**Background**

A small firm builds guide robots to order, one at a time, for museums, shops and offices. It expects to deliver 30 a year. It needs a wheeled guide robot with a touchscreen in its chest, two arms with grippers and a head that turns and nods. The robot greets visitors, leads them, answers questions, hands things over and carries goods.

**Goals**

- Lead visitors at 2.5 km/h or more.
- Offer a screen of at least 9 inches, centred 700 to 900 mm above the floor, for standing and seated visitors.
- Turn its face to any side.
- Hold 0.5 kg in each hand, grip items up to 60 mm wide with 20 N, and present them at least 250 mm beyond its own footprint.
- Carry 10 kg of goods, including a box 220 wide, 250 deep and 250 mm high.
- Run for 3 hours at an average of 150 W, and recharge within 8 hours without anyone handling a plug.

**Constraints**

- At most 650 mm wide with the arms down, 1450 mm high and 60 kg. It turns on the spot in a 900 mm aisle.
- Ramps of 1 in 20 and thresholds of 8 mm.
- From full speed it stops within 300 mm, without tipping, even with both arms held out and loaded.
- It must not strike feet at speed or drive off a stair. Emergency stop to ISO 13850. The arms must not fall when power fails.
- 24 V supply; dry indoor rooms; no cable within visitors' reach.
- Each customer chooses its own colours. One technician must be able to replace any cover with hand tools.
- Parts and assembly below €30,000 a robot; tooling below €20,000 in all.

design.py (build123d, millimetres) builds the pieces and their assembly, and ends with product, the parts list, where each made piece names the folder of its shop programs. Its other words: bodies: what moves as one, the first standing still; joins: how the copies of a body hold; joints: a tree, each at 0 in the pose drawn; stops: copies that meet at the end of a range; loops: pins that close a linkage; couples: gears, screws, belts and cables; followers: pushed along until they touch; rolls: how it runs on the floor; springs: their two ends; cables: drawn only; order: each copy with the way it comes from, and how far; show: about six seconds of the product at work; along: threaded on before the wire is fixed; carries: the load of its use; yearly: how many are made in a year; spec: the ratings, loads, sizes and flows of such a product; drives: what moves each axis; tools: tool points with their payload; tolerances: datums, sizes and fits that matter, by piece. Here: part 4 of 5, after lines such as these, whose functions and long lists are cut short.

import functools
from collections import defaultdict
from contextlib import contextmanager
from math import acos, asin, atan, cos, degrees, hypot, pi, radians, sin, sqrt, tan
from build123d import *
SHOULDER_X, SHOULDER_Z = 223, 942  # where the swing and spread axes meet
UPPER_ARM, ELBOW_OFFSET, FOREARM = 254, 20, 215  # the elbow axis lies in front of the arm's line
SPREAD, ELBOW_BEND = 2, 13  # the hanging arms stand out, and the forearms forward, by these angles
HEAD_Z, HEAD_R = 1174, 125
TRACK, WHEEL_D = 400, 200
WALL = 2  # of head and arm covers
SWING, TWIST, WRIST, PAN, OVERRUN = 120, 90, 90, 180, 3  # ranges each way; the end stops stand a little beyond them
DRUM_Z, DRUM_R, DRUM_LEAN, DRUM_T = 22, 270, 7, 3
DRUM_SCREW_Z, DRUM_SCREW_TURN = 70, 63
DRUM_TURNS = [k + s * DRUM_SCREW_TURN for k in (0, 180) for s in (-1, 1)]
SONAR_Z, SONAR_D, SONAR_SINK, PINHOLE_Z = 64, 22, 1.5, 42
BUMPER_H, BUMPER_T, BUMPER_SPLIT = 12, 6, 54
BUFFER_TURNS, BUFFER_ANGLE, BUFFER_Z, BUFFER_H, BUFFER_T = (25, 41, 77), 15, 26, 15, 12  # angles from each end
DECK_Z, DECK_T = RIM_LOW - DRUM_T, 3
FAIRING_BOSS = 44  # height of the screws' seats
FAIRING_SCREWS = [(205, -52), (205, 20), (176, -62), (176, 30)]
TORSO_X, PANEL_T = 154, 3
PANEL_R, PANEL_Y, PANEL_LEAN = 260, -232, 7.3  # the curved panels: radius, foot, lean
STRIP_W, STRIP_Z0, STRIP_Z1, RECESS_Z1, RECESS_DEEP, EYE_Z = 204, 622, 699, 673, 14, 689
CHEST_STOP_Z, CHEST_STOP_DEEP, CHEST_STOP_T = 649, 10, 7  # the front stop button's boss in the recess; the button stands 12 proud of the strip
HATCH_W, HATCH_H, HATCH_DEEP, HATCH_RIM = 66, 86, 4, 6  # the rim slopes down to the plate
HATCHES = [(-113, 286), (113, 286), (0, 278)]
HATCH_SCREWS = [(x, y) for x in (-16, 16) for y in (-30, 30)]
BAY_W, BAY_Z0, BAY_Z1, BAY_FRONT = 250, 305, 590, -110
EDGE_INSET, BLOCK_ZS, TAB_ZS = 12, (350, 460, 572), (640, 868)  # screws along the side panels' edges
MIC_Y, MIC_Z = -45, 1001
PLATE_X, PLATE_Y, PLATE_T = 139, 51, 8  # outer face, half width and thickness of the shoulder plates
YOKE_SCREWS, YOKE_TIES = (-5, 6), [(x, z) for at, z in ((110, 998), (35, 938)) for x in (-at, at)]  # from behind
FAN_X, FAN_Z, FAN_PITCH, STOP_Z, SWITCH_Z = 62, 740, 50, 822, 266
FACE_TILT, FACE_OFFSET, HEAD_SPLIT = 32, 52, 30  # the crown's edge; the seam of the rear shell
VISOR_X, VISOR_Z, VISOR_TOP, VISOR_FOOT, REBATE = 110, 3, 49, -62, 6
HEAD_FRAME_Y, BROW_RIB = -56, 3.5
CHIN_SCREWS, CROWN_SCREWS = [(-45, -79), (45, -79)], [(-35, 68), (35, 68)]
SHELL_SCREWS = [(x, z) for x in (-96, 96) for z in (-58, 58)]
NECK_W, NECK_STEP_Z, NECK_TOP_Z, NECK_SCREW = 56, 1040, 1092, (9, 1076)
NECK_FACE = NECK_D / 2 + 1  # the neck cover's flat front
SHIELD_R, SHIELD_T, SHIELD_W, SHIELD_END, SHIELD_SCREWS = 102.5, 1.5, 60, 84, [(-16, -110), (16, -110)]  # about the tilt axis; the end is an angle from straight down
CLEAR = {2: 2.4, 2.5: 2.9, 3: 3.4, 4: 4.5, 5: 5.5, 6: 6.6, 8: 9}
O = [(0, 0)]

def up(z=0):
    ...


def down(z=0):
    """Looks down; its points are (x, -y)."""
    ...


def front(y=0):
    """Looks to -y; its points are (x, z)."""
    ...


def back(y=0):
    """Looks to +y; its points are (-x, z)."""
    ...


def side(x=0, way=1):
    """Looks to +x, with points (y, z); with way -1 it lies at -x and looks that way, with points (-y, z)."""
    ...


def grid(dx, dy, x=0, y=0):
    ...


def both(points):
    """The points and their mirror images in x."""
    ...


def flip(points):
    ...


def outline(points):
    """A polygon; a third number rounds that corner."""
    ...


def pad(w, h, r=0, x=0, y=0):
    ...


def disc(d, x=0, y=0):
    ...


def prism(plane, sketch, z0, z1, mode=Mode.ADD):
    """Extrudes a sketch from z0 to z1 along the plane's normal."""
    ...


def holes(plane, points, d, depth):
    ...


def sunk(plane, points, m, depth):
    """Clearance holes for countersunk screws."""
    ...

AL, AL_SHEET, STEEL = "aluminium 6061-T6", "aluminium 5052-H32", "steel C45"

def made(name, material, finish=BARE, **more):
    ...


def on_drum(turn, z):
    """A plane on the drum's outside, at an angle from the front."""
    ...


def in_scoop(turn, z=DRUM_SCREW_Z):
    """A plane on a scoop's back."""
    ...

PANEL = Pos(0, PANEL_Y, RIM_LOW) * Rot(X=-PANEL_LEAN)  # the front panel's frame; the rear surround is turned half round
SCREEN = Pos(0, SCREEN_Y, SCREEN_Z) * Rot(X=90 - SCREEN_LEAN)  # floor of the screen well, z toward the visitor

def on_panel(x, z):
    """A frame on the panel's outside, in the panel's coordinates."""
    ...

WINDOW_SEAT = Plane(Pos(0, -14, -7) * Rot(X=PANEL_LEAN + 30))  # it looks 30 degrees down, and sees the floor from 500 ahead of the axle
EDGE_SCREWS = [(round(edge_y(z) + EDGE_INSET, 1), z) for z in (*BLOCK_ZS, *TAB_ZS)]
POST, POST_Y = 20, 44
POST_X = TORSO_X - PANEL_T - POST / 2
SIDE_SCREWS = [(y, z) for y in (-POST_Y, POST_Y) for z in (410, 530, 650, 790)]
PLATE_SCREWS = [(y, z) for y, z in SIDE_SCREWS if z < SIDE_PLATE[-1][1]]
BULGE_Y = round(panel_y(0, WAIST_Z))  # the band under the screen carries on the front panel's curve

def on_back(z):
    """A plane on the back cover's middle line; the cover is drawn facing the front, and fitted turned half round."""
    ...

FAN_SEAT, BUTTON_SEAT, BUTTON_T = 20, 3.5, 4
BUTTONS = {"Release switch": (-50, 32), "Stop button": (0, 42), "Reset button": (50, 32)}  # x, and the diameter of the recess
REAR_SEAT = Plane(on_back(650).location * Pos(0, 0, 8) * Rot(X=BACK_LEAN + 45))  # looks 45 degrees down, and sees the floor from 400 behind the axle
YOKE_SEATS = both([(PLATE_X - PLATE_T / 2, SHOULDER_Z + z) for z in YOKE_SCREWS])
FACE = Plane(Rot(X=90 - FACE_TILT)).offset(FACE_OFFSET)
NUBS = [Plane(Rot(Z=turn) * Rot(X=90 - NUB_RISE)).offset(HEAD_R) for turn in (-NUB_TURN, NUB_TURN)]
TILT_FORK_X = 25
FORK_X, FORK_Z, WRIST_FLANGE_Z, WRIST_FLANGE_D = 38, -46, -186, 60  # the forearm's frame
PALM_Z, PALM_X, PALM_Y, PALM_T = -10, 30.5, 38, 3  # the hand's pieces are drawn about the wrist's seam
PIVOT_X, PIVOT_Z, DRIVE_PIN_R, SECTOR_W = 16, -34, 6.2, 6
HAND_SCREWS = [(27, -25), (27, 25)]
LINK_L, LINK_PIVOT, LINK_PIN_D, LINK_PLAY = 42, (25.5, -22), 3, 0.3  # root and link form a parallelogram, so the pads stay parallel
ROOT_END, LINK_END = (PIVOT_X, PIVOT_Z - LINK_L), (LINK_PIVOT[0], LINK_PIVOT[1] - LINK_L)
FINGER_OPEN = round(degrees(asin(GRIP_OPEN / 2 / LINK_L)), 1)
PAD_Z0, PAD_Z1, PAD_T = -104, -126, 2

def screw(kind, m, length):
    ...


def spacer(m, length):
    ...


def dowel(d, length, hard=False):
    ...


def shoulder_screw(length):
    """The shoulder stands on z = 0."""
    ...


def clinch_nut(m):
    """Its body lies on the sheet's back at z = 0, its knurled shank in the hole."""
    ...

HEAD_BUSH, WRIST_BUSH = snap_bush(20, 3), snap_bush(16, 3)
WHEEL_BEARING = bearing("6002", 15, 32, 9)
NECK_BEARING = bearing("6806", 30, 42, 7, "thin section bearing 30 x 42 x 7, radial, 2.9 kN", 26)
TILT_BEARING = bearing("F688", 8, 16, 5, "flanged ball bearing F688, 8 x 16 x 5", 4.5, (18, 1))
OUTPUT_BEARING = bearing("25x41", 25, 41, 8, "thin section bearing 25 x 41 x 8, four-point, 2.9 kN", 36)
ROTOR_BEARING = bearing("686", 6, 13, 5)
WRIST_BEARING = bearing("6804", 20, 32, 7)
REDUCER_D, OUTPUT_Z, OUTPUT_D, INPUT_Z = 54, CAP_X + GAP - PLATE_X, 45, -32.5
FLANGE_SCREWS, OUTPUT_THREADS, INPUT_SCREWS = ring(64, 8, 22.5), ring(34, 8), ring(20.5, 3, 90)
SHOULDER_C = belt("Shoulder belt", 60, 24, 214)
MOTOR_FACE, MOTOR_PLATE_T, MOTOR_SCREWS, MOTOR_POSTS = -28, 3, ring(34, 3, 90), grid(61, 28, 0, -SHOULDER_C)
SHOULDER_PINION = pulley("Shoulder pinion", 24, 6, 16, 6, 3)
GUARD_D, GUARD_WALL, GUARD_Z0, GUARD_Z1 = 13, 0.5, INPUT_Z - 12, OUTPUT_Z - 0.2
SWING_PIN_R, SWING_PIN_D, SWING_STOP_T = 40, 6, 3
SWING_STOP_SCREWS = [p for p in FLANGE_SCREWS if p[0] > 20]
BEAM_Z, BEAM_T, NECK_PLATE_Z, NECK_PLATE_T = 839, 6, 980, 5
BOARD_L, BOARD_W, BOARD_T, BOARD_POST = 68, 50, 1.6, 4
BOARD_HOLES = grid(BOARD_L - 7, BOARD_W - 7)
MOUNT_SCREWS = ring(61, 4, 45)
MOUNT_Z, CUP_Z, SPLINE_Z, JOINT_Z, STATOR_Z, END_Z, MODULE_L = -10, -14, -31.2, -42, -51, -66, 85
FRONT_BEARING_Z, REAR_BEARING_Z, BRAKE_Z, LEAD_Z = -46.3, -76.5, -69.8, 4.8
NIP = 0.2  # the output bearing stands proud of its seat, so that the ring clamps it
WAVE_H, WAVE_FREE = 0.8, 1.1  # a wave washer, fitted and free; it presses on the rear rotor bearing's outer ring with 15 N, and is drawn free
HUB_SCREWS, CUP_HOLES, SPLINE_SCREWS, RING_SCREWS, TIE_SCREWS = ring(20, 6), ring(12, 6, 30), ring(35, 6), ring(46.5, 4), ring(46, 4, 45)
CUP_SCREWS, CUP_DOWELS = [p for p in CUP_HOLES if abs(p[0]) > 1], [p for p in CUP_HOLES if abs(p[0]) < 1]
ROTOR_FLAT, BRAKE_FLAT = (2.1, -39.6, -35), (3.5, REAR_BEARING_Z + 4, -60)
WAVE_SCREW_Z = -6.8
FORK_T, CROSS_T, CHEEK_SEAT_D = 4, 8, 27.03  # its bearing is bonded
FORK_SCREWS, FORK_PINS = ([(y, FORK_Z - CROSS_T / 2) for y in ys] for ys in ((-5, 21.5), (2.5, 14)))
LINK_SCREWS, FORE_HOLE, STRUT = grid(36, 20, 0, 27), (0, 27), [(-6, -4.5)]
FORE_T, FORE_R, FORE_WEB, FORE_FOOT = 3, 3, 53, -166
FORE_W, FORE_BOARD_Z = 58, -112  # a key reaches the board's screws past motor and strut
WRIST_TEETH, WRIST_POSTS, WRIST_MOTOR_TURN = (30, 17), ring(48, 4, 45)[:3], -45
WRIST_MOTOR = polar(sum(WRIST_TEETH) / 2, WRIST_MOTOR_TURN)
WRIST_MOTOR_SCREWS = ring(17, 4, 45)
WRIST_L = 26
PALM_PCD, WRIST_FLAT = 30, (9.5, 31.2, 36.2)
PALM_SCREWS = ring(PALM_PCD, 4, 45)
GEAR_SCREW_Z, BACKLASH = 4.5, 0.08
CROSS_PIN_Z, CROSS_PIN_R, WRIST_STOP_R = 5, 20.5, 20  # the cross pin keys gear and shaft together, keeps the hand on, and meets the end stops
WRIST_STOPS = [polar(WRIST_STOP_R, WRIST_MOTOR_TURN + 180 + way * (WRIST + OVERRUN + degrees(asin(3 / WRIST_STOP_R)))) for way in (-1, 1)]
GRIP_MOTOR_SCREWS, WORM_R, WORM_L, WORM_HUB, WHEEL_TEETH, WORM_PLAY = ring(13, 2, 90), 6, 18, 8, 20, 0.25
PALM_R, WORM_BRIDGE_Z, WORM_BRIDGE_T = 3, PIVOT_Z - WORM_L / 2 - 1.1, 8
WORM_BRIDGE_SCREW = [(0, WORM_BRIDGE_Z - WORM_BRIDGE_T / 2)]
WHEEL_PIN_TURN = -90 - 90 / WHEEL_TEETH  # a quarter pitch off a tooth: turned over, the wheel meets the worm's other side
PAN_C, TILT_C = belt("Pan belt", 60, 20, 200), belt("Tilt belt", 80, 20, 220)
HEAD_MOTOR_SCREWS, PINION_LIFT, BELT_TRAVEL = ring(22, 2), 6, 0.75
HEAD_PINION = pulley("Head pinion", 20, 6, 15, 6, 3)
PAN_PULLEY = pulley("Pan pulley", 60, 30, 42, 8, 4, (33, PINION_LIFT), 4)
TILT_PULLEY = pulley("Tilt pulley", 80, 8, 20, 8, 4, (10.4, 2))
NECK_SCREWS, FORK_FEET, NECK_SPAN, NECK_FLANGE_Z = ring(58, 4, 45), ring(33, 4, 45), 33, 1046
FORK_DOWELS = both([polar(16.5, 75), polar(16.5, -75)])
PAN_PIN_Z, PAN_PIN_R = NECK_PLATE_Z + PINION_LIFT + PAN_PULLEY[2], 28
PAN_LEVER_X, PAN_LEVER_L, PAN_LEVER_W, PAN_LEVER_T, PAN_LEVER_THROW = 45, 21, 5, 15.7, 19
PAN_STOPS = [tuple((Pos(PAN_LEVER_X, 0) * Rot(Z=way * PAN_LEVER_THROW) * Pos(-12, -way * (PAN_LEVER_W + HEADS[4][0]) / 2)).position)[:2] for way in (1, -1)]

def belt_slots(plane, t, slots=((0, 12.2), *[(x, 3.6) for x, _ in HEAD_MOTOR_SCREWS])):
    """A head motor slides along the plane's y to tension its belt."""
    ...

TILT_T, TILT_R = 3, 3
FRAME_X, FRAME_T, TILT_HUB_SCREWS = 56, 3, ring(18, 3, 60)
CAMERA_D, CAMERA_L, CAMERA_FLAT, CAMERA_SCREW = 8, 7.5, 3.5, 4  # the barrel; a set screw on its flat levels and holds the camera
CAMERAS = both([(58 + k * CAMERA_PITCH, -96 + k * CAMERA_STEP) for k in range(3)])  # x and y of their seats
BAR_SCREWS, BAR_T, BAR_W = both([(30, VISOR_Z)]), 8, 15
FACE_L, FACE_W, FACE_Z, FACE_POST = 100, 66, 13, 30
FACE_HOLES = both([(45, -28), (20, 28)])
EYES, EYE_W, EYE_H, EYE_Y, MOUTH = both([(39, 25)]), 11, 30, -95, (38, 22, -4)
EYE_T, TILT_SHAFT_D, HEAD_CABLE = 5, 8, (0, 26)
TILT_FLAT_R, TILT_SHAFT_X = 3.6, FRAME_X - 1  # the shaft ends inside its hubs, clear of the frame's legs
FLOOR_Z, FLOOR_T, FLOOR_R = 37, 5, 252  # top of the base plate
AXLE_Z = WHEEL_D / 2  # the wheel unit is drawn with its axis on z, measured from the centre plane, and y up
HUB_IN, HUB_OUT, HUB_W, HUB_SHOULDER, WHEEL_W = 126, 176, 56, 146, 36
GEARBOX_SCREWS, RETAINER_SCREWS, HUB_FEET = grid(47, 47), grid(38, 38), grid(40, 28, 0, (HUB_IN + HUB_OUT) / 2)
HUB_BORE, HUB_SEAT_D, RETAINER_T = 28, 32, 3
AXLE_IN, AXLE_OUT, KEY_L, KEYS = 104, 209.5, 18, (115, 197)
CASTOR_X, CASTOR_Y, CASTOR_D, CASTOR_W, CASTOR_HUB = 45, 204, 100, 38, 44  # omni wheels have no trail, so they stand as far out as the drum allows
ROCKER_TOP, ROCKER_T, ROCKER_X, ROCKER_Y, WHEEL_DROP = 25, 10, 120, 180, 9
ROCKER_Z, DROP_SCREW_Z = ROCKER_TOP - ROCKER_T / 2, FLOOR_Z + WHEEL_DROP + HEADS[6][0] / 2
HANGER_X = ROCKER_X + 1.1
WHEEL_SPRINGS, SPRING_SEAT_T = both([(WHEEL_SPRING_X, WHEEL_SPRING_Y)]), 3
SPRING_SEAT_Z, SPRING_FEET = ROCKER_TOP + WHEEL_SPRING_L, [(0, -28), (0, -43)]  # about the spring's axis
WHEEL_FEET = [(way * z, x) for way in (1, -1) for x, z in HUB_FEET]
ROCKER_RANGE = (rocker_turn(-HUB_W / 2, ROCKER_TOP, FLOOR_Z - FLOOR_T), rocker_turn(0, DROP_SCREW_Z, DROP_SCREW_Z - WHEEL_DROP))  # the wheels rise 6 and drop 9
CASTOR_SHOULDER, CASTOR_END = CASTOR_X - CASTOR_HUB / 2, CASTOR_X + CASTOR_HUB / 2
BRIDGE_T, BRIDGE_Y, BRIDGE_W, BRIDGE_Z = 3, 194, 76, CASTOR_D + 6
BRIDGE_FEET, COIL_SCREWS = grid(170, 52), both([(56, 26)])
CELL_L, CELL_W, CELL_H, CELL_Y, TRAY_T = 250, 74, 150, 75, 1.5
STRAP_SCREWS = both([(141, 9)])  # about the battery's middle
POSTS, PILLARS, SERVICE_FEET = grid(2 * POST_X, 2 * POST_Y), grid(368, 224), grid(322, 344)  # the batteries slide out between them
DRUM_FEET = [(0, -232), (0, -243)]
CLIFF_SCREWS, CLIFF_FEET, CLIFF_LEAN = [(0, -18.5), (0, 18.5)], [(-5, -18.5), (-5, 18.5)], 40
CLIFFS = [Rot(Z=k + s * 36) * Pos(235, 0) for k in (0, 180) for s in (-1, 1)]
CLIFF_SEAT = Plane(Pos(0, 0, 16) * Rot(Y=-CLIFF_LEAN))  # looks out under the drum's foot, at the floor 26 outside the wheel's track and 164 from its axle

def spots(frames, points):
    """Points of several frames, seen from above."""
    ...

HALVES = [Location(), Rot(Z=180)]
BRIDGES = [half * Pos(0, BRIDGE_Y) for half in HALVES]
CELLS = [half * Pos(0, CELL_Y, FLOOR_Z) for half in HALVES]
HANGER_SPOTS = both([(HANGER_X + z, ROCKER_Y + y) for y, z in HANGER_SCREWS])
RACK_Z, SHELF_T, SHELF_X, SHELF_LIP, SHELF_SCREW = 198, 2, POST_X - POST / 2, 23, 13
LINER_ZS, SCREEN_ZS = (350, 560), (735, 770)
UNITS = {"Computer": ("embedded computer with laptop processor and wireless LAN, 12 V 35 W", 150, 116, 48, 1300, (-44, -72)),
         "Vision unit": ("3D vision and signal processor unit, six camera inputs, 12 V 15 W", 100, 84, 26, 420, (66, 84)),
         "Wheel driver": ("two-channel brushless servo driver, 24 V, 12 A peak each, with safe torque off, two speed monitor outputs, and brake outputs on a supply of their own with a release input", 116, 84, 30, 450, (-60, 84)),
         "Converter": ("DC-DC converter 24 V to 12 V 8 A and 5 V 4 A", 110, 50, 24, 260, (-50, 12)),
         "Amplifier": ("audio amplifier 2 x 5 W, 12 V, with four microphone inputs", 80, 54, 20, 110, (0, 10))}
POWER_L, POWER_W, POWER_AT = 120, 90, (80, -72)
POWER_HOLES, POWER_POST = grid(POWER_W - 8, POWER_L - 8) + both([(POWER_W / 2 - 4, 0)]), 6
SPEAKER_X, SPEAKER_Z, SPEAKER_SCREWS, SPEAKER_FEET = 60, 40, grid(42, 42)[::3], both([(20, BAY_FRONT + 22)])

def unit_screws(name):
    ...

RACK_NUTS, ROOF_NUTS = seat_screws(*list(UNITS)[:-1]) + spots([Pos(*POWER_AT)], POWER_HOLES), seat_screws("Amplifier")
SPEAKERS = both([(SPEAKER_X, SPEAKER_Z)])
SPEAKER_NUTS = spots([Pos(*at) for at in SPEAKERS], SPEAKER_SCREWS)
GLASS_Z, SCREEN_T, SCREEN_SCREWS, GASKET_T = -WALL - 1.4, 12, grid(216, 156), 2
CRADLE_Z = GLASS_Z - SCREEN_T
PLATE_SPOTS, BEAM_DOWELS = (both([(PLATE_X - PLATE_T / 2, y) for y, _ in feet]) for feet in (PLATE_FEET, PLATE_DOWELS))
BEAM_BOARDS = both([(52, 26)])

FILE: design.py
@made("Shoulder beam", AL)
def make_shoulder_beam():
    x, y = POST_X + POST / 2, POST_Y + POST / 2
    with BuildPart() as part:
        prism(up(), outline(both([(126, -6, 8), (126, -y, 3), (x, -y, 3), (x, y, 3)])), 0, BEAM_T)
        holes(up(BEAM_T), POSTS, CLEAR[6], BEAM_T)
        holes(up(BEAM_T), PLATE_SPOTS, CLEAR[4], BEAM_T)
        holes(up(BEAM_T), BEAM_DOWELS, 4, BEAM_T)
        holes(up(BEAM_T), spots([Pos(*at) for at in BEAM_BOARDS], BOARD_HOLES), 2.5, BEAM_T)
        holes(up(BEAM_T), [(0, 26)], 28, BEAM_T)
    return part.part


@made("Neck plate", AL)
def make_neck_plate():
    with BuildPart() as part:
        prism(up(), pad(2 * PLATE_X, 74, 6) - disc(39) - pad(56, 44, 10, 84, 0), 0, NECK_PLATE_T)
        holes(up(NECK_PLATE_T), PLATE_SPOTS, CLEAR[4], NECK_PLATE_T)
        sunk(up(NECK_PLATE_T), NECK_SCREWS, 4, NECK_PLATE_T)
        holes(up(NECK_PLATE_T), PAN_STOPS, 4, NECK_PLATE_T)
        holes(up(NECK_PLATE_T), [(PAN_LEVER_X, 0)], 5, NECK_PLATE_T)
        belt_slots(Plane(Pos(-PAN_C, 0, NECK_PLATE_T) * Rot(Z=90)), NECK_PLATE_T)
    return part.part


BLOCKS = [(PANEL.inverse() * Pos(0, y, z)).position for y, z in EDGE_SCREWS[:len(BLOCK_ZS)]]


@made("Panel block", "PA12", "white plastic")
def make_panel_block():
    """Bonded inside a curved panel; takes a screw from the side."""
    x, y = TORSO_X - PANEL_T, round(BLOCKS[0].Y, 1)
    with BuildPart() as part:
        prism(up(), outline([(x, 0), (x, y + 6, 1), (x - 12, y + 6, 3), (x - 24, 0)]) & disc(2 * (PANEL_R - PANEL_T - 0.1), 0, PANEL_R), -9, 9)
        holes(side(x), [(y, 0)], 2.3, 11)
    return part.part


# ================================================================ assembly
# Screws in metal are set with medium threadlocker.
PLACES, BODIES = defaultdict(list), defaultdict(list)
JOINS, JOINTS, STOPS, LOOPS, SPRINGS, FOLLOWERS, COUPLES, DRIVES, TOOLS, CABLES, ORDER = ([] for _ in range(11))
BENCH = [ORDER]  # the steps being written: the robot's, or those of a group built aside
PX, NX, PY, NY, PZ, NZ = (1, 0, 0), (-1, 0, 0), (0, 1, 0), (0, -1, 0), (0, 0, 1), (0, 0, -1)
WORLD, OVER = Location(), Rot(X=180)


def on(frame, plane, x=0, y=0):
    return frame * plane.location * Pos(x, y)


def point(frame, *at):
    return [round(v, 3) + 0.0 for v in (frame * Pos(*at or (0, 0, 0))).position]


def direction(frame, way):
    return [round(v, 5) + 0.0 for v in ((frame * Pos(*way)).position - frame.position).normalized()]


def lay(name, place, body):
    PLACES[name].append(place)
    BODIES[body].append(f"{name}-{len(PLACES[name])}")
    return BODIES[body][-1]

def step(names, frame, way, travel):
    """way: a direction in the frame, or a list of moves from the place outward."""
    words = {"path": [point(Rot(*frame.orientation), *move) for move in way]} if isinstance(way, list) else {"from": direction(frame, way), "travel": travel}
    BENCH[-1].append({"put": names, **words} if BENCH[-1] else {"put": names})
    return names


def put(name, place, body, way=PZ, travel=40, **joins):
    """One copy, from a way in its own frame; glue=copy or press=copy joins it."""
    copy, = step([lay(name, place, body)], place, way, travel)
    JOINS.extend([copy, other, kind] for kind, other in joins.items())
    return copy


def put_unit(place, parts, way=PZ, travel=40):
    """The parts of one bought unit: (name, body) or (name, body, place)."""
    return step([lay(name, *own or [place], body) for name, body, *own in parts], place, way, travel)


def put_all(name, frame, points, body, way=PZ, travel=20):
    return step([lay(name, frame * Pos(*p), body) for p in points], frame, way, travel)


def put_bearing(rings, place, inner, outer, way=PZ, travel=20):
    return put_unit(place, zip(rings, (inner, outer)), way, travel)


def screws(kind, m, length, frame, points, body, way=PZ, deep=0):
    return put_all(screw(kind, m, length), frame, points, body, way, length + deep + 1)


def clinch(m, face, points, sheet, body, t=SHELF_T):
    """Nuts pressed into the back of a sheet."""
    for nut in put_all(clinch_nut(m), face * OVER * Pos(0, 0, t), flip(points), body, PZ, 4):
        JOINS.append([nut, sheet, "press"])


def dowels(d, length, face, points, into, body, deep, hard=False):
    """Pressed that deep into a face."""
    pins = put_all(dowel(d, length, hard), face * Pos(0, 0, -deep), points, body, PZ, deep + 2)
    JOINS.extend([pin, into, "press"] for pin in pins)
    return pins


def set_screw(m, length, frame, r, z, body):
    """Along x, with its tip at the radius r."""
    screws("Set", m, length, on(frame, side(r + length)), [(0, z)], body)


def put_pulley(pulley, place, body, r, length, way=PZ):
    name, m, z = pulley
    copy = put(name, place, body, way, 50)
    set_screw(m, length, place, r, z, body)
    return copy


def put_belt(name, place, body):
    BENCH[-1].append({"put": [lay(name, place, body)], "in_place": "wound"})  # an endless belt, slipped over its pulleys while the motor is loose
    return BODIES[body][-1]


def put_board(name, frame, spots, m, post, length, body, way=PZ):
    put_all(spacer(m, post), frame, spots, body, PZ, 6)
    copy = put(name, frame * Pos(0, 0, post), body, PZ, 12)
    screws("Cap", m, length, frame * Pos(0, 0, post + BOARD_T), spots, body, way)
    return copy


@contextmanager
def group(name, frame, way, travel):
    """Built aside, then put in as one."""
    BENCH.append([])
    yield
    ORDER.append({"group": name, "steps": BENCH.pop()})
    step([f"@{name}"], frame, way, travel)


def hinge(name, parent, child, frame, axis=PZ, limits=None, **words):
    JOINTS.append({"name": name, "type": "hinge", "on": parent, "moves": child, "at": point(frame), "axis": direction(frame, axis), **({"range": list(limits)} if limits else {}), **words})


def stop(joint, at, *between):
    STOPS.append({"joint": joint, "at": at, "between": list(between)})


def follows(name, parent, frame, leader, between, **words):
    """A shaft that turns with a joint; its body has its name."""
    hinge(name, parent, name, frame)
    COUPLES.append({"follows": name, "drive": leader, "between": between, **words})


def drive(joint, by, rated, peak, speed, brake=False):
    DRIVES.append({"joint": joint, "by": by, "rated": rated, "peak": peak, "speed": speed, "brake": brake})


def put_gear_motor(name, frame, body, shaft, turn=0, travel=30):
    return put_unit(frame, [(name, body), (f"{name} shaft", shaft, frame * Rot(Z=turn))], NZ, travel)


SIDES = {"left": 1, "right": -1}
FLOOR, UNDER = Pos(0, 0, FLOOR_Z), down(FLOOR_Z - FLOOR_T).location
HEAD, MAIN_SWITCH = Pos(0, 0, HEAD_Z), HALVES[1] * PANEL * on_panel(0, SWITCH_Z)
CHEST_STOP = on(WORLD, front(BULGE_Y + CHEST_STOP_DEEP), 0, CHEST_STOP_Z)


# ---------------------------------------------------------------- running gear
def wheel_unit(hand, way):
    wheel, unit, body = f"{hand} wheel", on(Pos(0, 0, AXLE_Z), side(0, way)), "rocker"
    at = lambda z: unit * Pos(0, 0, z)
    with group(f"{wheel} unit", WORLD, PZ, 110):
        put("Wheel bracket", unit, body)
        catch, = screws("Cap", 6, 12, on(unit, down(HUB_IN)), [(0, AXLE_Z - DROP_SCREW_Z)], body)
        put_bearing(WHEEL_BEARING, at(HUB_SHOULDER), wheel, body, PZ, 32)
        put("Outer spacer", at(HUB_SHOULDER + 9), body, PZ, 23)
        put("Inner spacer", at(HUB_SHOULDER + 9), wheel, PZ, 23)
        put_bearing(WHEEL_BEARING, at(HUB_OUT - 9), wheel, body)
        put("Bearing retainer", at(HUB_OUT), body)
        screws("Sunk", 4, 10, at(HUB_OUT + RETAINER_T), RETAINER_SCREWS, body)
        put("Axle", unit, wheel, NZ, 90)
        put_all("Key", on(unit, back(4.5)), [(0, z) for z in KEYS], wheel, PZ, 30)
        _, tyre = put_unit(unit, [("Wheel", wheel), ("Tyre", wheel)])
        put("Axle washer", at(AXLE_OUT + 0.5), wheel)
        screws("Cap", 5, 12, at(AXLE_OUT + 2.5), O, wheel)
        gearbox, _, _, output = put_unit(unit, [("Wheel gearbox", body), ("Wheel motor", body), ("Wheel brake", body), ("Wheel gearbox output", wheel)], NZ)
        screws("Cap", 5, 16, on(unit, down(HUB_IN - 6)), GEARBOX_SCREWS, body)
    hinge(wheel, body, wheel, Pos(way * TRACK / 2, 0, AXLE_Z), PX)
    drive(wheel, [gearbox, output], 3, 12, 480, True)  # the brakes stop the robot at 1.8 m/s2, in 190 from 3 km/h; the driver slows it no harder
    return [wheel, tyre], catch


def rocker(floor):
    pivots = [on(Pos(0, ROCKER_Y, ROCKER_Z), side(0, way)) for way in (1, -1)]
    for hand, pivot in zip(SIDES, pivots):
        with group(f"{hand} hanger", WORLD, NZ, 30):
            place = pivot * Pos(0, 0, HANGER_X)
            put("Rocker bush", place * OVER, "base", press=put("Rocker hanger", place, "base"))
    screws("Sunk", 4, 12, FLOOR, HANGER_SPOTS, "base")
    with group("rocker", WORLD, NZ, 30):
        plate = put("Wheel rocker", WORLD, "rocker")
        screws("Cap", 8, 10, Pos(0, 0, ROCKER_TOP), WHEEL_SPRINGS, "rocker")
    for pivot in pivots:
        put(shoulder_screw(10), pivot * Pos(0, 0, ROCKER_X), "rocker", PZ, 22)
    wheels, catches = zip(*[wheel_unit(hand, way) for hand, way in SIDES.items()])
    screws("Sunk", 6, 20, down(ROCKER_TOP - ROCKER_T).location, WHEEL_FEET, "rocker")
    for hand, at in zip(SIDES, WHEEL_SPRINGS):
        foot, seat = Pos(*at, ROCKER_TOP), Pos(*at, SPRING_SEAT_Z)
        SPRINGS.append({"copy": put("Wheel spring", foot, "rocker", PZ, 15), "from": ["rocker", point(foot)], "to": ["base", point(seat)]})
        with group(f"{hand} spring seat", WORLD, PZ, 15):
            put("Spring seat", Pos(*at), "base")
            screws("Cap", 8, 16, seat * OVER, O, "base")
            put("Lock nut M8", seat * Pos(0, 0, SPRING_SEAT_T), "base", PZ, 15)
        screws("Cap", 5, 8, Pos(*at, FLOOR_Z + SPRING_SEAT_T), SPRING_FEET, "base")
    hinge("rocker", "base", "rocker", pivots[0], PZ, ROCKER_RANGE)
    stop("rocker", ROCKER_RANGE[0], plate, floor)
    stop("rocker", ROCKER_RANGE[1], catches[0], floor)
    return list(wheels)


def castor_unit(end, bridge):
    axle, wheels = bridge * Pos(0, CASTOR_Y - BRIDGE_Y, CASTOR_D / 2), []
    with group(f"{end} castor unit", bridge, PY, 130):
        sheet = put("Castor bridge", bridge, "base")
        if end == "rear":
            clinch(4, bridge * Pos(0, 0, BRIDGE_Z + BRIDGE_T), COIL_SCREWS, sheet, "base", BRIDGE_T)
        with group(f"{end} castor axle", bridge, NZ, 80):
            put("Castor axle", on(axle, side()), "base")
            for k, way in enumerate((1, -1), 1):
                wheel, hub = f"{end} castor {k}", on(axle, side(CASTOR_X, way))
                wheels.append([wheel, put_unit(hub, [("Omni wheel", wheel), ("Omni wheel sleeve", "base")], PZ, 50)[0]])
                hinge(wheel, "base", wheel, hub)
        for way in (1, -1):
            screws("Button", 6, 16, on(axle, side(CASTOR_END + BRIDGE_T, way)), O, "base")
    screws("Cap", 5, 8, bridge * Pos(0, 0, FLOOR_Z + BRIDGE_T), BRIDGE_FEET, "base")
    return wheels


def running_gear():
    wheels = rocker(put("Base plate", FLOOR, "base"))
    put_all("Service foot", Pos(0, 0, FLOOR_Z - FLOOR_T - 5), SERVICE_FEET, "base", NZ, 42)
    put_all("Thin nut M8", FLOOR, SERVICE_FEET, "base", PZ, 32)
    for k, place in enumerate(CLIFFS, 1):
        with group(f"cliff sensor {k}", WORLD, PZ, 30):
            seat = on(FLOOR * place, CLIFF_SEAT)
            put("Cliff sensor stand", FLOOR * place, "base")
            put("Cliff sensor", seat, "base")
            screws("Tapping", 2.9, 9.5, seat * Pos(0, 0, 1.5), CLIFF_SCREWS, "base")
    screws("Tapping", 2.9, 13, UNDER, flip(spots(CLIFFS, CLIFF_FEET)), "base")
    for turn in DRUM_TURNS:
        with group(f"drum bracket at {turn % 360}", WORLD, PZ, 40):
            clinch(4, in_scoop(turn).offset(-DRUM_T).location, O, put("Drum bracket", Rot(Z=turn), "base"), "base")
        screws("Cap", 4, 8, Rot(Z=turn) * FLOOR * Pos(0, 0, 2), DRUM_FEET, "base")
    return wheels


def batteries_and_castors():
    """With the service feet down, and a drum half and its castor unit off, a battery slides out in its tray."""
    castors = []
    for end, cell, bridge in zip(("rear", "front"), CELLS, BRIDGES):
        with group(f"{end} battery", cell, PY, 240):
            put("Battery tray", cell, "base")
            put("Battery", cell * Pos(0, 0, TRAY_T), "base")
            put("Battery strap", cell, "base", PZ, 160)
        screws("Cap", 5, 8, cell * Pos(0, 0, 2 * TRAY_T), STRAP_SCREWS, "base")
        castors += castor_unit(end, bridge)
    put("Charging coil", BRIDGES[0] * Pos(0, 0, BRIDGE_Z + BRIDGE_T), "base")
    screws("Cap", 4, 10, BRIDGES[0] * Pos(0, 0, BRIDGE_Z + BRIDGE_T + 4), COIL_SCREWS, "base")
    return castors


# ---------------------------------------------------------------- frame and electronics
def post_screws(zs, ys=(-POST_Y, POST_Y)):
    for way in (1, -1):
        screws("Button", 4, 8, side(SHELF_T - SHELF_X, way).location, [(way * y, z) for y in ys for z in zs], "base")


def put_cased(name, z):
    place = Pos(*UNITS[name][-1], z)
    put(name, place, "base", PZ, 30)
    screws("Cap", 3, 6, place * Pos(0, 0, 2), unit_screws(name), "base")


def posts_and_rack():
    put_all("Post", FLOOR, POSTS, "base", PZ, 160)
    put_all("Deck pillar", FLOOR, PILLARS, "base", PZ, 160)
    screws("Cap", 6, 16, UNDER, POSTS + PILLARS, "base")
    rack = Pos(0, 0, RACK_Z)
    with group("rack", rack, PZ, 650):
        clinch(3, rack, RACK_NUTS, put("Rack", rack, "base"), "base")
    post_screws([RACK_Z + SHELF_SCREW])
    for name in list(UNITS)[:-1]:
        put_cased(name, RACK_Z)
    put_board("Power board", Pos(*POWER_AT, RACK_Z), POWER_HOLES, 3, POWER_POST, 12, "base")


def deck_and_bay():
    deck = Pos(0, 0, DECK_Z)
    with group("deck", deck, PZ, 630):
        clinch(4, deck, both(FAIRING_SCREWS), put("Deck", deck, "base"), "base", DECK_T)
    screws("Button", 6, 12, deck, PILLARS, "base")
    floor = put("Bay floor", Pos(0, 0, BAY_Z0 - SHELF_T), "base", PY, 200)
    post_screws([BAY_Z0 - SHELF_T - SHELF_SCREW])
    put("Bay liner", WORLD, "base", PY, 200)
    post_screws(LINER_ZS)
    roof = Pos(0, 0, BAY_Z1 + SHELF_T)
    with group("bay roof", roof, PZ, 260):
        sheet = put("Bay roof", roof, "base")
        clinch(3, roof, ROOF_NUTS, sheet, "base")
        clinch(4, roof, SPEAKER_FEET, sheet, "base")
    post_screws([BAY_Z1 + SHELF_T + SHELF_SCREW])
    put_cased("Amplifier", BAY_Z1 + SHELF_T)
    baffle = on(roof, front(BAY_FRONT))
    with group("speakers", roof, PZ, 40):
        clinch(3, baffle, SPEAKER_NUTS, put("Speaker bracket", roof, "base"), "base")
        put_all("Speaker", baffle, SPEAKERS, "base", PZ, 35)
        screws("Cap", 3, 6, baffle * Pos(0, 0, 2), SPEAKER_NUTS, "base")
    screws("Cap", 4, 8, roof * Pos(0, 0, 2), SPEAKER_FEET, "base")
    dowels(4, 14, Pos(0, 0, BEAM_Z + BEAM_T), BEAM_DOWELS, put("Shoulder beam", Pos(0, 0, BEAM_Z), "base"), "base", BEAM_T)
    screws("Cap", 6, 16, Pos(0, 0, BEAM_Z + BEAM_T), POSTS, "base")
    for at in BEAM_BOARDS:
        put_board("Joint driver", Pos(*at, BEAM_Z + BEAM_T), BOARD_HOLES, 2.5, BOARD_POST, 10, "base")
    return floor


def screen():
    with group("screen", WORLD, NY, 160):
        put("Screen bracket", SCREEN, "base")
        glass = put("Touchscreen", SCREEN * Pos(0, 0, GLASS_Z), "base")
        screws("Cap", 3, 6, on(SCREEN, down(CRADLE_Z - 2)), SCREEN_SCREWS, "base")
        put("Screen gasket", SCREEN * Pos(0, 0, GLASS_Z), "base", glue=glass)
    post_screws(SCREEN_ZS, [-POST_Y])


# ---------------------------------------------------------------- drives
def shoulder_drive(joint, unit, body, out_place, out_body, ratio, spare=()):
    """Reducer, motor and belt on a plate that is already there; spare: flange holes that are left for later."""
    shaft, rotor = f"{joint} input", f"{joint} rotor"
    _, output, wave = put_unit(unit, [("Reducer housing", body), ("Reducer output", out_body, out_place), ("Reducer input", shaft)])
    screws("Cap", 3, 14, unit * Pos(0, 0, 7), [p for p in FLANGE_SCREWS if p not in spare], body)
    rim = unit * Pos(0, 0, INPUT_Z) * OVER
    wheel = put("Reducer pulley", rim, shaft)
    screws("Cap", 3, 10, rim * Pos(0, 0, 6), flip(INPUT_SCREWS), shaft)
    put_all(spacer(4, -MOTOR_FACE - PLATE_T), unit * Pos(0, 0, MOTOR_FACE), MOTOR_POSTS, body, NZ)
    face = unit * Pos(0, -SHOULDER_C, MOTOR_FACE) * Rot(Y=180)
    with group(f"{joint} motor", face, PZ, 55):
        put("Motor plate", face, body)
        case, _, _, spindle = put_unit(face, [("Shoulder motor", body), ("Shoulder brake", body), ("Shoulder encoder", body), ("Shoulder motor shaft", rotor)], NZ, 25)
        screws("Sunk", 3, 8, face * Pos(0, 0, MOTOR_PLATE_T), MOTOR_SCREWS, body)
        pinion = put_pulley(SHOULDER_PINION, face * Pos(0, 0, MOTOR_FACE - INPUT_Z), rotor, 2.5, 5)
    band = put_belt("Shoulder belt", unit * Pos(0, 0, INPUT_Z) * Rot(Y=180), body)
    screws("Cap", 4, 30, on(unit, down(MOTOR_FACE - MOTOR_PLATE_T)), flip(MOTOR_POSTS), body)
    follows(shaft, body, unit, joint, [wave, output], ratio=ratio, unit=True)
    follows(rotor, body, unit * Pos(0, -SHOULDER_C), shaft, [pinion, wheel], belt=band)
    drive(joint, [case, spindle], 13.9, 18, 60, True)  # 0.09 N m x 250 x 0.62; the outstretched arm asks 11 with its load
    return output


def joint_module(joint, unit, body, out, out_body, ratio, length):
    """The twist or elbow drive, built aside and screwed into its seat."""
    rotor = f"{joint} rotor"
    at = lambda z, frame=unit: frame * Pos(0, 0, z)
    with group(f"{joint} drive", unit, PZ, MODULE_L):
        housing = put("Gear housing", unit, body)
        put_bearing(OUTPUT_BEARING, at(-12), out_body, body)
        put("Bearing ring", at(-4), body)
        screws("Sunk", 3, 8, at(-1), RING_SCREWS, body)
        dowels(3, 10, on(out, down(CUP_Z)), CUP_DOWELS, put("Output hub", out, out_body), out_body, 7.8)
        put("Hub nut", out, out_body, NZ)
        cup = put("Flexspline", at(SPLINE_Z, out), out_body, NZ)
        screws("Cap", 3, 8, on(out, down(CUP_Z - 2)), CUP_SCREWS, out_body)
        put("Circular spline", at(SPLINE_Z), body, NZ)
        screws("Cap", 2.5, 10, on(unit, down(SPLINE_Z - 5)), SPLINE_SCREWS, body)
        with group(f"{joint} motor", unit, NZ, 20):
            case = put("Motor housing", at(END_Z) * OVER, body)
            put_bearing(ROTOR_BEARING, at(FRONT_BEARING_Z), rotor, body, NZ, 30)
            stator = put("Stator", at(STATOR_Z), body, NZ, 25, glue=case)
            with group(rotor, unit, NZ, 40):
                shaft = put("Rotor shaft", unit, rotor)
                magnets = put("Rotor", at(STATOR_Z), rotor, NZ, 25, glue=shaft)
            wave = put("Wave generator", at(SPLINE_Z), rotor)
            set_screw(2, 4, at(SPLINE_Z), ROTOR_FLAT[0], WAVE_SCREW_Z, rotor)
        with group(f"{joint} end cap", unit, NZ, 25):
            cap = put("End cap", at(END_Z), body)
            put("Wave washer", at(REAR_BEARING_Z - WAVE_FREE), body, PZ, 20)
            put_bearing(ROTOR_BEARING, at(REAR_BEARING_Z), rotor, body)
            JOINS.append([put_unit(at(BRAKE_Z), [("Joint brake", body), ("Joint brake disc", rotor)])[0], cap, "glue"])
        screws("Cap", 2.5, 35, on(unit, down(END_Z - 5)), TIE_SCREWS, body)
        put("Encoder magnet", at(REAR_BEARING_Z - 2), rotor, NZ, glue=shaft)
        put("Joint encoder", at(0.5 - MODULE_L), body, NZ, glue=cap)
    screws("Cap", 3, length, at(-4 - NIP), MOUNT_SCREWS, body)
    follows(rotor, body, unit, joint, [wave, cup], ratio=ratio, unit=True)
    drive(joint, [stator, magnets], 5, 8, 90, True)  # 0.1 N m x 100 x 0.6, held to the reducer's rating; the brake holds 6
    return housing, cap


def swing_frame(way, rearward=False):
    """With rearward, x points to the back on both sides."""
    return on(Pos(0, 0, SHOULDER_Z), side(PLATE_X, way)) * Rot(Z=rearward * (90 - 90 * way))


def swing_drives():
    for hand, way in SIDES.items():
        unit, flange, out = swing_frame(way), swing_frame(way, True) * Pos(0, 0, 7), f"{hand} shoulder"
        with group(f"{hand} swing drive", WORLD, PZ, 40):
            put("Shoulder plate", unit, "base")
            output = shoulder_drive(f"{hand} swing", unit, "base", unit, out, 100 * way, [p for p in FLANGE_SCREWS if way * p[0] > 20])
            put("Swing stop", flange, "base")
            screws("Cap", 3, 18, flange * Pos(0, 0, SWING_STOP_T), SWING_STOP_SCREWS, "base")
            collar = put("Guard collar", unit * Pos(0, 0, GUARD_Z1), out, glue=output)
            put("Guard tube", unit, out, PZ, 70, glue=collar)
    screws("Cap", 4, 14, down(BEAM_Z).location, PLATE_SPOTS, "base")


# ---------------------------------------------------------------- neck and head
def neck():
    plate, shaft = Pos(0, 0, NECK_PLATE_Z), Pos(0, 0, NECK_FLANGE_Z) * OVER
    rim, face = plate * Pos(0, 0, PINION_LIFT), plate * Pos(-PAN_C, 0) * Rot(Z=90)
    with group("neck", WORLD, PZ, 80):
        put("Neck housing", plate, "base")
        put_bearing(NECK_BEARING, plate * Pos(0, 0, -NECK_SPAN), "neck", "base", PZ, 35)
        put("Neck spacer", plate * Pos(0, 0, 7 - NECK_SPAN), "base")
        put("Neck sleeve", plate * Pos(0, 0, 7 - NECK_SPAN), "neck")
        put_bearing(NECK_BEARING, plate * Pos(0, 0, -7), "neck", "base")
        put("Neck plate", plate, "base")
        screws("Sunk", 4, 10, plate * Pos(0, 0, NECK_PLATE_T), NECK_SCREWS, "base")
        with group("neck shaft", WORLD, PZ, 55):
            spindle = put("Neck shaft", shaft, "neck")
            dowels(3, 10, Pos(0, 0, NECK_FLANGE_Z), FORK_DOWELS, spindle, "neck", 7)
            wheel = put_pulley(PAN_PULLEY, rim, "neck", 15, 6, NZ)
            pin, = dowels(4, 16, side(PAN_PIN_R, -1).location, [(0, PAN_PIN_Z)], spindle, "neck", 16, hard=True)
        put("Neck nut", plate * Pos(0, 0, -NECK_SPAN), "neck", NZ, 20)
        motor = put_gear_motor("Head motor", face, "base", "pan motor")
        screws("Button", 3, 10, face * Pos(0, 0, NECK_PLATE_T), HEAD_MOTOR_SCREWS, "base")
        pinion = put_pulley(HEAD_PINION, face * Pos(0, 0, PINION_LIFT), "pan motor", 2.5, 5)
        band = put_belt("Pan belt", rim * Rot(Z=-90), "base")
        pivot = plate * Pos(PAN_LEVER_X, 0, NECK_PLATE_T)
        heads = screws("Cap", 4, 8, plate * Pos(0, 0, NECK_PLATE_T), PAN_STOPS, "base")
        lever = put("Pan lever", pivot * Pos(0, 0, 0.1), "pan lever", PZ, 20)
        put(shoulder_screw(16), pivot, "base", PZ, 28)
        put("Thin nut M5", plate * Pos(PAN_LEVER_X, 0) * OVER, "base", PZ, 8)
    screws("Cap", 4, 12, plate * Pos(0, 0, NECK_PLATE_T), PLATE_SPOTS, "base")
    hinge("pan", "base", "neck", plate, PZ, (-PAN, PAN))
    hinge("pan lever", "base", "pan lever", pivot, PZ, (-PAN_LEVER_THROW, PAN_LEVER_THROW))
    FOLLOWERS.append({"joint": "pan lever", "between": [lever, pin], "pushed": True})
    for way, head in zip((1, -1), heads):
        stop("pan lever", way * PAN_LEVER_THROW, lever, head)
    follows("pan motor", "base", face, "pan", [pinion, wheel], belt=band)
    drive("pan", motor, 1, 2, 90)

    for name, half in zip(("Tilt motor cheek", "Tilt cheek"), HALVES):
        put(name, HEAD * half, "neck")
    screws("Cap", 3, 8, Pos(0, 0, NECK_FLANGE_Z + TILT_T), FORK_FEET, "neck")
    face, rim = on(HEAD, side(TILT_FORK_X - TILT_T), 0, -TILT_C), on(HEAD, side(TILT_FORK_X - TILT_T + PINION_LIFT))
    motor = put_gear_motor("Head motor", face, "neck", "tilt motor", travel=75)
    screws("Button", 3, 8, face * Pos(0, 0, TILT_T), HEAD_MOTOR_SCREWS, "neck")
    pinion = put_pulley(HEAD_PINION, face * Pos(0, 0, PINION_LIFT), "tilt motor", 2.5, 5)
    for way in (1, -1):
        put_bearing(TILT_BEARING, on(HEAD, side(TILT_FORK_X - 4, way)), "head", "neck")
    put("Tilt shaft", on(HEAD, side()), "head", PZ, 90)
    wheel = put_pulley(TILT_PULLEY, rim, "head", TILT_FLAT_R, 6)
    band = put_belt("Tilt belt", rim, "neck")
    collar = on(HEAD, side(TILT_FORK_X + 1, -1))
    put("Shaft collar", collar, "head")
    set_screw(4, 4, collar, 4, 6, "head")
    for way in (1, -1):
        hub = on(HEAD, side(FRAME_X, way)) * Rot(Z=90 - 90 * way)
        put("Tilt hub", hub, "head")
        set_screw(4, 8, hub, TILT_FLAT_R, -5, "head")
    hinge("tilt", "neck", "head", HEAD, PX, (-25, 40))
    follows("tilt motor", "neck", face, "tilt", [pinion, wheel], belt=band)
    drive("tilt", motor, 1.5, 3, 60)
    for half in HALVES:
        put("Neck cover", half, "neck", NY)
        for way in (1, -1):
            screws("Sunk", 3, 6, on(half, side(NECK_W / 2, way)), [(-way * NECK_SCREW[0], NECK_SCREW[1])], "neck")


def head():
    web, behind = on(HEAD, front(HEAD_FRAME_Y)), on(HEAD, back(HEAD_FRAME_Y + FRAME_T))
    with group("head frame", WORLD, NY, 50):
        sheet = put("Head frame", HEAD, "head")
        clinch(3, web * Pos(0, FACE_Z), FACE_HOLES, sheet, "head", FRAME_T)
        put(HEAD_BUSH, web * Pos(*HEAD_CABLE), "head", PZ, 8, snap=sheet)
        put("Camera bar", HEAD, "head", NY)
        screws("Cap", 4, 10, behind, BAR_SCREWS, "head")
        for x, y in CAMERAS:
            seat = on(HEAD, front(y), x, VISOR_Z) * Rot(Z=-90)
            put("Camera", seat, "head", PZ, 20)
            set_screw(3, 4, seat, CAMERA_FLAT, -CAMERA_SCREW, "head")
        put_board("Face board", web * Pos(0, FACE_Z), FACE_HOLES, 3, FACE_POST, 40, "head")
    for way in (1, -1):
        screws("Cap", 3, 10, on(HEAD, side(FRAME_X + FRAME_T, way)), [(way * y, z) for y, z in TILT_HUB_SCREWS], "head")
    for half in HALVES:
        put("Neck shield", HEAD * half, "neck", NY, 60)
        screws("Tapping", 2.2, 9.5, on(HEAD * half, front(-NECK_FACE - SHIELD_T)), SHIELD_SCREWS, "neck")
    with group("face", WORLD, NY, 140):
        shell = put("Head front left", HEAD, "head")
        other = put("Head front right", HEAD, "head", NX, 20, glue=shell)
        with group("mask", WORLD, [(0, 7, 0), (0, 13, 10), (0, 140, 0)], 0):
            mask = put("Face mask", HEAD, "head")
            for eye in EYES:
                put("Eye", on(HEAD, front(EYE_Y), *eye), "head", NZ, glue=mask)
        JOINS.append([mask, shell, "glue"])
        put("Visor", HEAD, "head", NY, glue=shell)
        JOINS.append([put("Crown", HEAD, "head", tuple(FACE.z_dir), 90, glue=shell), other, "glue"])
    screws("Tapping", 2.9, 13, behind, CHIN_SCREWS + CROWN_SCREWS, "head")
    with group("back of the head", WORLD, PY, 60):
        left = put("Head rear left", HEAD, "head")
        right = put("Head rear right", HEAD, "head", NX, 20, glue=left)
        for nub, shell in zip(NUBS, (right, left)):
            put("Microphone", on(HEAD, nub.offset(5)), "head", NZ, 15, glue=shell)
    screws("Tapping", 2.9, 13, on(HEAD, back(HEAD_SPLIT + 3)), SHELL_SCREWS, "head")


# ---------------------------------------------------------------- covers of base and torso
def panel_blocks(frame, panel):
    for block in BLOCKS:
        for turn in (0, 180):
            put("Panel block", frame * Pos(0, 0, block.Z) * Rot(Y=turn), "base", PY, 20, glue=panel)


def edge_screws(half, spots, length):
    for way in (1, -1):
        screws("Tapping", 2.9, length, on(half, side(TORSO_X, way)), [(way * y, z) for y, z in spots], "base")


def body_covers():
    for way, flare in zip((1, -1), ("Left fairing", "Right fairing")):
        put("Side panel", side(TORSO_X - PANEL_T, way).location, "base")
        screws("Button", 4, 10, side(TORSO_X, way).location, [p for p in SIDE_SCREWS if p not in PLATE_SCREWS], "base")
        put(flare, WORLD, "base", [(0, 0, 6), (way * 90, 0, 0)])
        screws("Cap", 4, 50, Pos(0, 0, DECK_Z + FAIRING_BOSS), [(way * x, y) for x, y in FAIRING_SCREWS], "base")
        put("Side plate", side(TORSO_X, way).location, "base")
        screws("Button", 4, 12, side(TORSO_X + PANEL_T, way).location, PLATE_SCREWS, "base")
    for name, turn in (("Drum front", 0), ("Drum rear", 180)):
        with group(name.lower(), Rot(Z=turn), NY, 280):
            drum = put(name, WORLD, "base")
            put("Sonar", on_drum(turn, SONAR_Z).location, "base", glue=drum)
            put("Bumper edge", Rot(Z=turn), "base", NY, glue=drum)
            for way in (1, -1):
                put("Side bumper edge", Rot(Z=turn + way * (90 + BUMPER_SPLIT) / 2), "base", NY, glue=drum)
                for at in BUFFER_TURNS:
                    put("Drum buffer", Rot(Z=turn + way * at), "base", PY, glue=drum)
        for way in (1, -1):
            screws("Button", 4, 8, in_scoop(turn + way * DRUM_SCREW_TURN).offset(0.06).location, O, "base")
    with group("front panel", WORLD, NY, 90):
        panel = put("Front panel", PANEL, "base")
        panel_blocks(PANEL, panel)
        for x, z in HATCHES:
            place = PANEL * on_panel(x, z)
            put("Hatch frame", place, "base", NZ, 20, glue=panel)
            floor = place * Pos(0, 0, -HATCH_DEEP - WALL)
            lid = put("Hatch plate" if x else "Window plate", floor, "base")
            screws("Tapping", 2.2, 9.5, floor * Pos(0, 0, WALL), HATCH_SCREWS, "base")
        put("Range sensor", on(floor, WINDOW_SEAT), "base", NZ, 20, glue=lid)
    with group("rear surround", WORLD, PY, 90):
        panel_blocks(HALVES[1] * PANEL, put("Rear surround", HALVES[1] * PANEL, "base"))
        put("Main switch", MAIN_SWITCH, "base")
        put("Panel nut", MAIN_SWITCH * Pos(0, 0, -PANEL_T - 0.5), "base", NZ)
    with group("chest", WORLD, NY, 120):
        bezel = put("Chest band", WORLD, "base")
        with group("sensor strip", WORLD, PY, 20):
            insert = put("Sensor strip", WORLD, "base")
            put("Presence sensor", on(WORLD, front(BULGE_Y + 6), 0, EYE_Z), "base", NZ, 20, glue=insert)
            put("Stop button", CHEST_STOP, "base", PZ, 50)
            put("Panel nut", CHEST_STOP * Pos(0, 0, -CHEST_STOP_T), "base", NZ, 45)
        JOINS.append([insert, bezel, "glue"])
        put("Chest bezel", WORLD, "base", glue=bezel)
    with group("back", WORLD, PY, 90):
        cover = put("Lower back cover", HALVES[1], "base")
        put("Upper back cover", HALVES[1], "base", glue=cover)
        put("Range sensor", on(HALVES[1], REAR_SEAT), "base", PZ, 20, glue=cover)
        fans, seat = both([(FAN_X, 0)]), on(HALVES[1], on_back(FAN_Z).offset(-FAN_SEAT - 15))
        put_all("Fan", seat, fans, "base", NZ)
        put_all("Fan guard", seat, fans, "base", NZ)
        screws("Tapping", 3.5, 25, seat * OVER * Pos(0, 0, 2), flip([p for at in fans for p in grid(FAN_PITCH, FAN_PITCH, *at)[::3]]), "base")
        for name, (x, _) in BUTTONS.items():
            button = on(HALVES[1], on_back(STOP_Z).offset(-BUTTON_SEAT), x)
            put(name, button, "base", PZ, 50)
            put("Panel nut", button * Pos(0, 0, -BUTTON_T), "base", NZ, 45)
    for half in HALVES:
        edge_screws(half, EDGE_SCREWS[:len(BLOCK_ZS)], 13)
        edge_screws(half, EDGE_SCREWS[len(BLOCK_ZS):], 9.5)


def yoke():
    for name, half in zip(("Yoke front", "Yoke rear"), HALVES):
        with group(name.lower(), half, NY, 70):
            shell = put(name, half, "base")
            put("Microphone", half * Pos(0, MIC_Y, MIC_Z - 12), "base", NZ, 8, glue=shell)
    screws("Cap", 3, 8, back(PLATE_Y + 4).location, YOKE_SEATS, "base", deep=10)
    screws("Tapping", 2.9, 13, back(4).location, YOKE_TIES, "base", deep=60)


# ---------------------------------------------------------------- arms
WORM_TURN = 270  # sets the worm's thread between the wheels' teeth
GRIP_TURNS = round(FINGER_OPEN * WHEEL_TEETH)  # degrees of the worm that open the fingers

def finger(body, frame, palm, over):
    """Root with its worm wheel, link and finger, built aside and pinned into the palm."""
    pivot, root_end, link_pivot, link_end = (on(frame, front(), *at) for at in ((PIVOT_X, PIVOT_Z), ROOT_END, LINK_PIVOT, LINK_END))
    outer, end = f"{body} link", f"{body} tip"
    with group(body, frame, PX, 40):
        root = put("Finger root", frame, body)
        wheel = put("Worm wheel", pivot * Rot(Y=180 * over) * Rot(Z=-90 - WHEEL_PIN_TURN), body, (2 * over - 1, 0, 0), 20)
        put("Drive pin", pivot * Pos(0, -DRIVE_PIN_R, -20), body, PZ, 55, press=wheel, glue=root)
        for way in (pivot, pivot * OVER):
            for z in (SECTOR_W / 2 + 0.2, PALM_Y - PALM_T - 10.3):  # beside the wheel and at the cheek
                put("Finger bush", way * Pos(0, 0, z), body, glue=root)
        tip = put("Finger", frame, end, NZ)
        put("Link pin", root_end, end, PZ, 65, glue=tip)
        put("Finger pad", on(frame, side(0.2), 0, (PAD_Z0 + PAD_Z1) / 2), end, NZ, glue=tip)
        put("Finger link", frame, outer, PX, 20)
        put("Link pin", link_end, end, PZ, 65, glue=tip)
    hinge(end, body, end, root_end)
    hinge(outer, palm, outer, link_pivot)
    LOOPS.append({"between": [outer, end], "at": point(link_end), "axis": direction(link_end, PZ)})
    return pivot, link_pivot, wheel, tip


def hand_unit(hand, wrist):
    fore, palm, worm = f"{hand} forearm", f"{hand} hand", f"{hand} worm"
    flange = wrist * Pos(0, 0, FOREARM + WRIST_FLANGE_Z)
    housing = put("Wrist housing", flange, fore)
    dowels(3, 12, flange, WRIST_STOPS, housing, fore, 5, hard=True)
    put_bearing(WRIST_BEARING, flange * Pos(0, 0, -7), palm, fore)
    put_bearing(WRIST_BEARING, flange * Pos(0, 0, -WRIST_L), palm, fore, NZ)
    put("Wrist shaft", wrist * Rot(Z=WRIST_MOTOR_TURN), palm, NZ, 45)
    gear = put("Wrist gear", flange * Rot(Z=WRIST_MOTOR_TURN), palm)
    dowels(3, 14, on(flange * Rot(Z=WRIST_MOTOR_TURN), side(CROSS_PIN_R, -1)), [(0, CROSS_PIN_Z)], gear, palm, 14, hard=True)
    set_screw(3, 4, flange * Rot(Z=WRIST_MOTOR_TURN), WRIST_FLAT[0], GEAR_SCREW_Z, palm)
    face, mesh = wrist * Pos(0, 0, PALM_Z) * OVER, wrist * Pos(0, 0, PIVOT_Z) * OVER * Rot(Z=WORM_TURN)
    with group(f"{hand} palm", wrist, NZ, 55):
        put("Palm", wrist, palm)
        motor = put_gear_motor("Gripper motor", face, palm, worm, WORM_TURN)
        screws("Cap", 2, 6, face * Pos(0, 0, PALM_T), GRIP_MOTOR_SCREWS, palm)
        thread = put("Worm", mesh, worm)
        set_screw(3, 3, mesh, 1.5, -(WORM_L + WORM_HUB) / 2, worm)
        seat = wrist * Pos(0, 0, WORM_BRIDGE_Z)
        with group(f"{hand} worm bridge", wrist, NZ, 20):
            put("Worm bush", seat, palm, press=put("Worm bridge", seat, palm))
        for plane in (front(-PALM_Y), back(PALM_Y)):
            screws("Button", 4, 10, on(wrist, plane), WORM_BRIDGE_SCREW, palm)
    screws("Cap", 3, 8, face * Pos(0, 0, PALM_T), PALM_SCREWS, palm)
    hinge(f"{hand} grip", palm, worm, face, NZ, (0, GRIP_TURNS))
    drive(f"{hand} grip", motor, 0.27, 0.4, 1020)
    for k, half in enumerate(HALVES):
        body = f"{hand} finger {k + 1}"
        pivot, link_pivot, wheel, tip = finger(body, wrist * half, palm, k)
        for pin, clip, place in (("Finger pin", "Pin clip", pivot), ("Link pivot", "Pivot clip", link_pivot)):
            put(pin, place, palm, PZ, 85)
            for way in (WORLD, OVER):
                put(clip, place * way * Pos(0, 0, PALM_Y + 0.075) * Rot(Z=180), palm, NX, 10)
        follows(body, palm, pivot, f"{hand} grip", [wheel, thread], ratio=1 / WHEEL_TEETH)
    TOOLS.append({"on": tip, "at": point(wrist, 0, 0, (PAD_Z0 + PAD_Z1) / 2), "payload_kg": 0.5})
    for half in HALVES:
        put("Hand cover", wrist * half, palm, PX)
        screws("Cap", 3, 6, wrist * half * Pos(0, 0, PALM_Z + 3), HAND_SCREWS, palm)
    return gear


def forearm_unit(hand, frame, wrist):
    body, pinion = f"{hand} forearm", f"{hand} wrist motor"
    foot = frame * Pos(0, ELBOW_OFFSET, FORE_FOOT + FORE_T)
    axis = foot * Pos(*WRIST_MOTOR) * Rot(Z=WRIST_MOTOR_TURN)
    link = put("Forearm link", frame, body)
    clinch(4, frame * Pos(0, 0, FORK_Z - CROSS_T), LINK_SCREWS, link, body, FORE_T)
    put(WRIST_BUSH, foot, body, [(0, 0, 7), (-50, 0, 0)], snap=link)
    put_all("Forearm strut", frame * Pos(0, 0, FORE_FOOT + FORE_T), STRUT, body)
    screws("Button", 4, 10, on(frame, down(FORE_FOOT)), flip(STRUT), body)
    motor = put_gear_motor("Wrist motor", axis * OVER, body, pinion, travel=24)
    screws("Cap", 2, 6, axis * OVER * Pos(0, 0, FORE_T), WRIST_MOTOR_SCREWS, body)
    seat = axis * Pos(0, 0, WRIST_FLANGE_Z - FORE_FOOT - FORE_T)
    small = put("Wrist pinion", seat, pinion, NZ)
    set_screw(3, 4, seat, 1.5, GEAR_SCREW_Z, pinion)
    put_all(spacer(3, FORE_FOOT - WRIST_FLANGE_Z), frame * Pos(0, ELBOW_OFFSET, WRIST_FLANGE_Z), WRIST_POSTS, body, NZ)
    with group(f"{hand} hand", wrist, NZ, 30):
        gear = hand_unit(hand, wrist)
    screws("Cap", 3, 30, foot, WRIST_POSTS, body, [(0, 0, 32), (-70, 0, 0)])
    put_board("Joint driver", on(frame, front(FORE_WEB - FORE_T), 0, FORE_BOARD_Z), BOARD_HOLES, 2.5, BOARD_POST, 10, body)
    bridge = put("Fork bridge", frame * Pos(0, 0, FORK_Z), body)
    for way in (1, -1):
        dowels(3, 10, on(frame, side(FORK_X, way)), [(way * y, z) for y, z in FORK_PINS], bridge, body, 6.2)
    screws("Button", 4, 14, frame * Pos(0, 0, FORK_Z), LINK_SCREWS + STRUT, body)
    cheek = on(frame, side(FORK_X))
    put("Drive cheek", cheek, body)
    screws("Sunk", 3, 10, cheek * Pos(0, 0, FORK_T), FORK_SCREWS, body)
    hinge(f"{hand} wrist", body, f"{hand} hand", wrist, PZ, (-WRIST, WRIST))
    follows(pinion, body, axis, f"{hand} wrist", [small, gear], ratio=-WRIST_TEETH[0] / WRIST_TEETH[1])
    drive(f"{hand} wrist", motor, 1, 2, 90)


def arm_frames(way):
    shoulder = Pos(way * SHOULDER_X, 0, SHOULDER_Z)
    upper = shoulder * Rot(Y=-way * SPREAD)
    elbow = upper * Pos(0, -ELBOW_OFFSET, -UPPER_ARM)
    fore = elbow * Rot(X=-ELBOW_BEND)
    return shoulder, upper, elbow, fore, fore * Pos(0, ELBOW_OFFSET, -FOREARM)
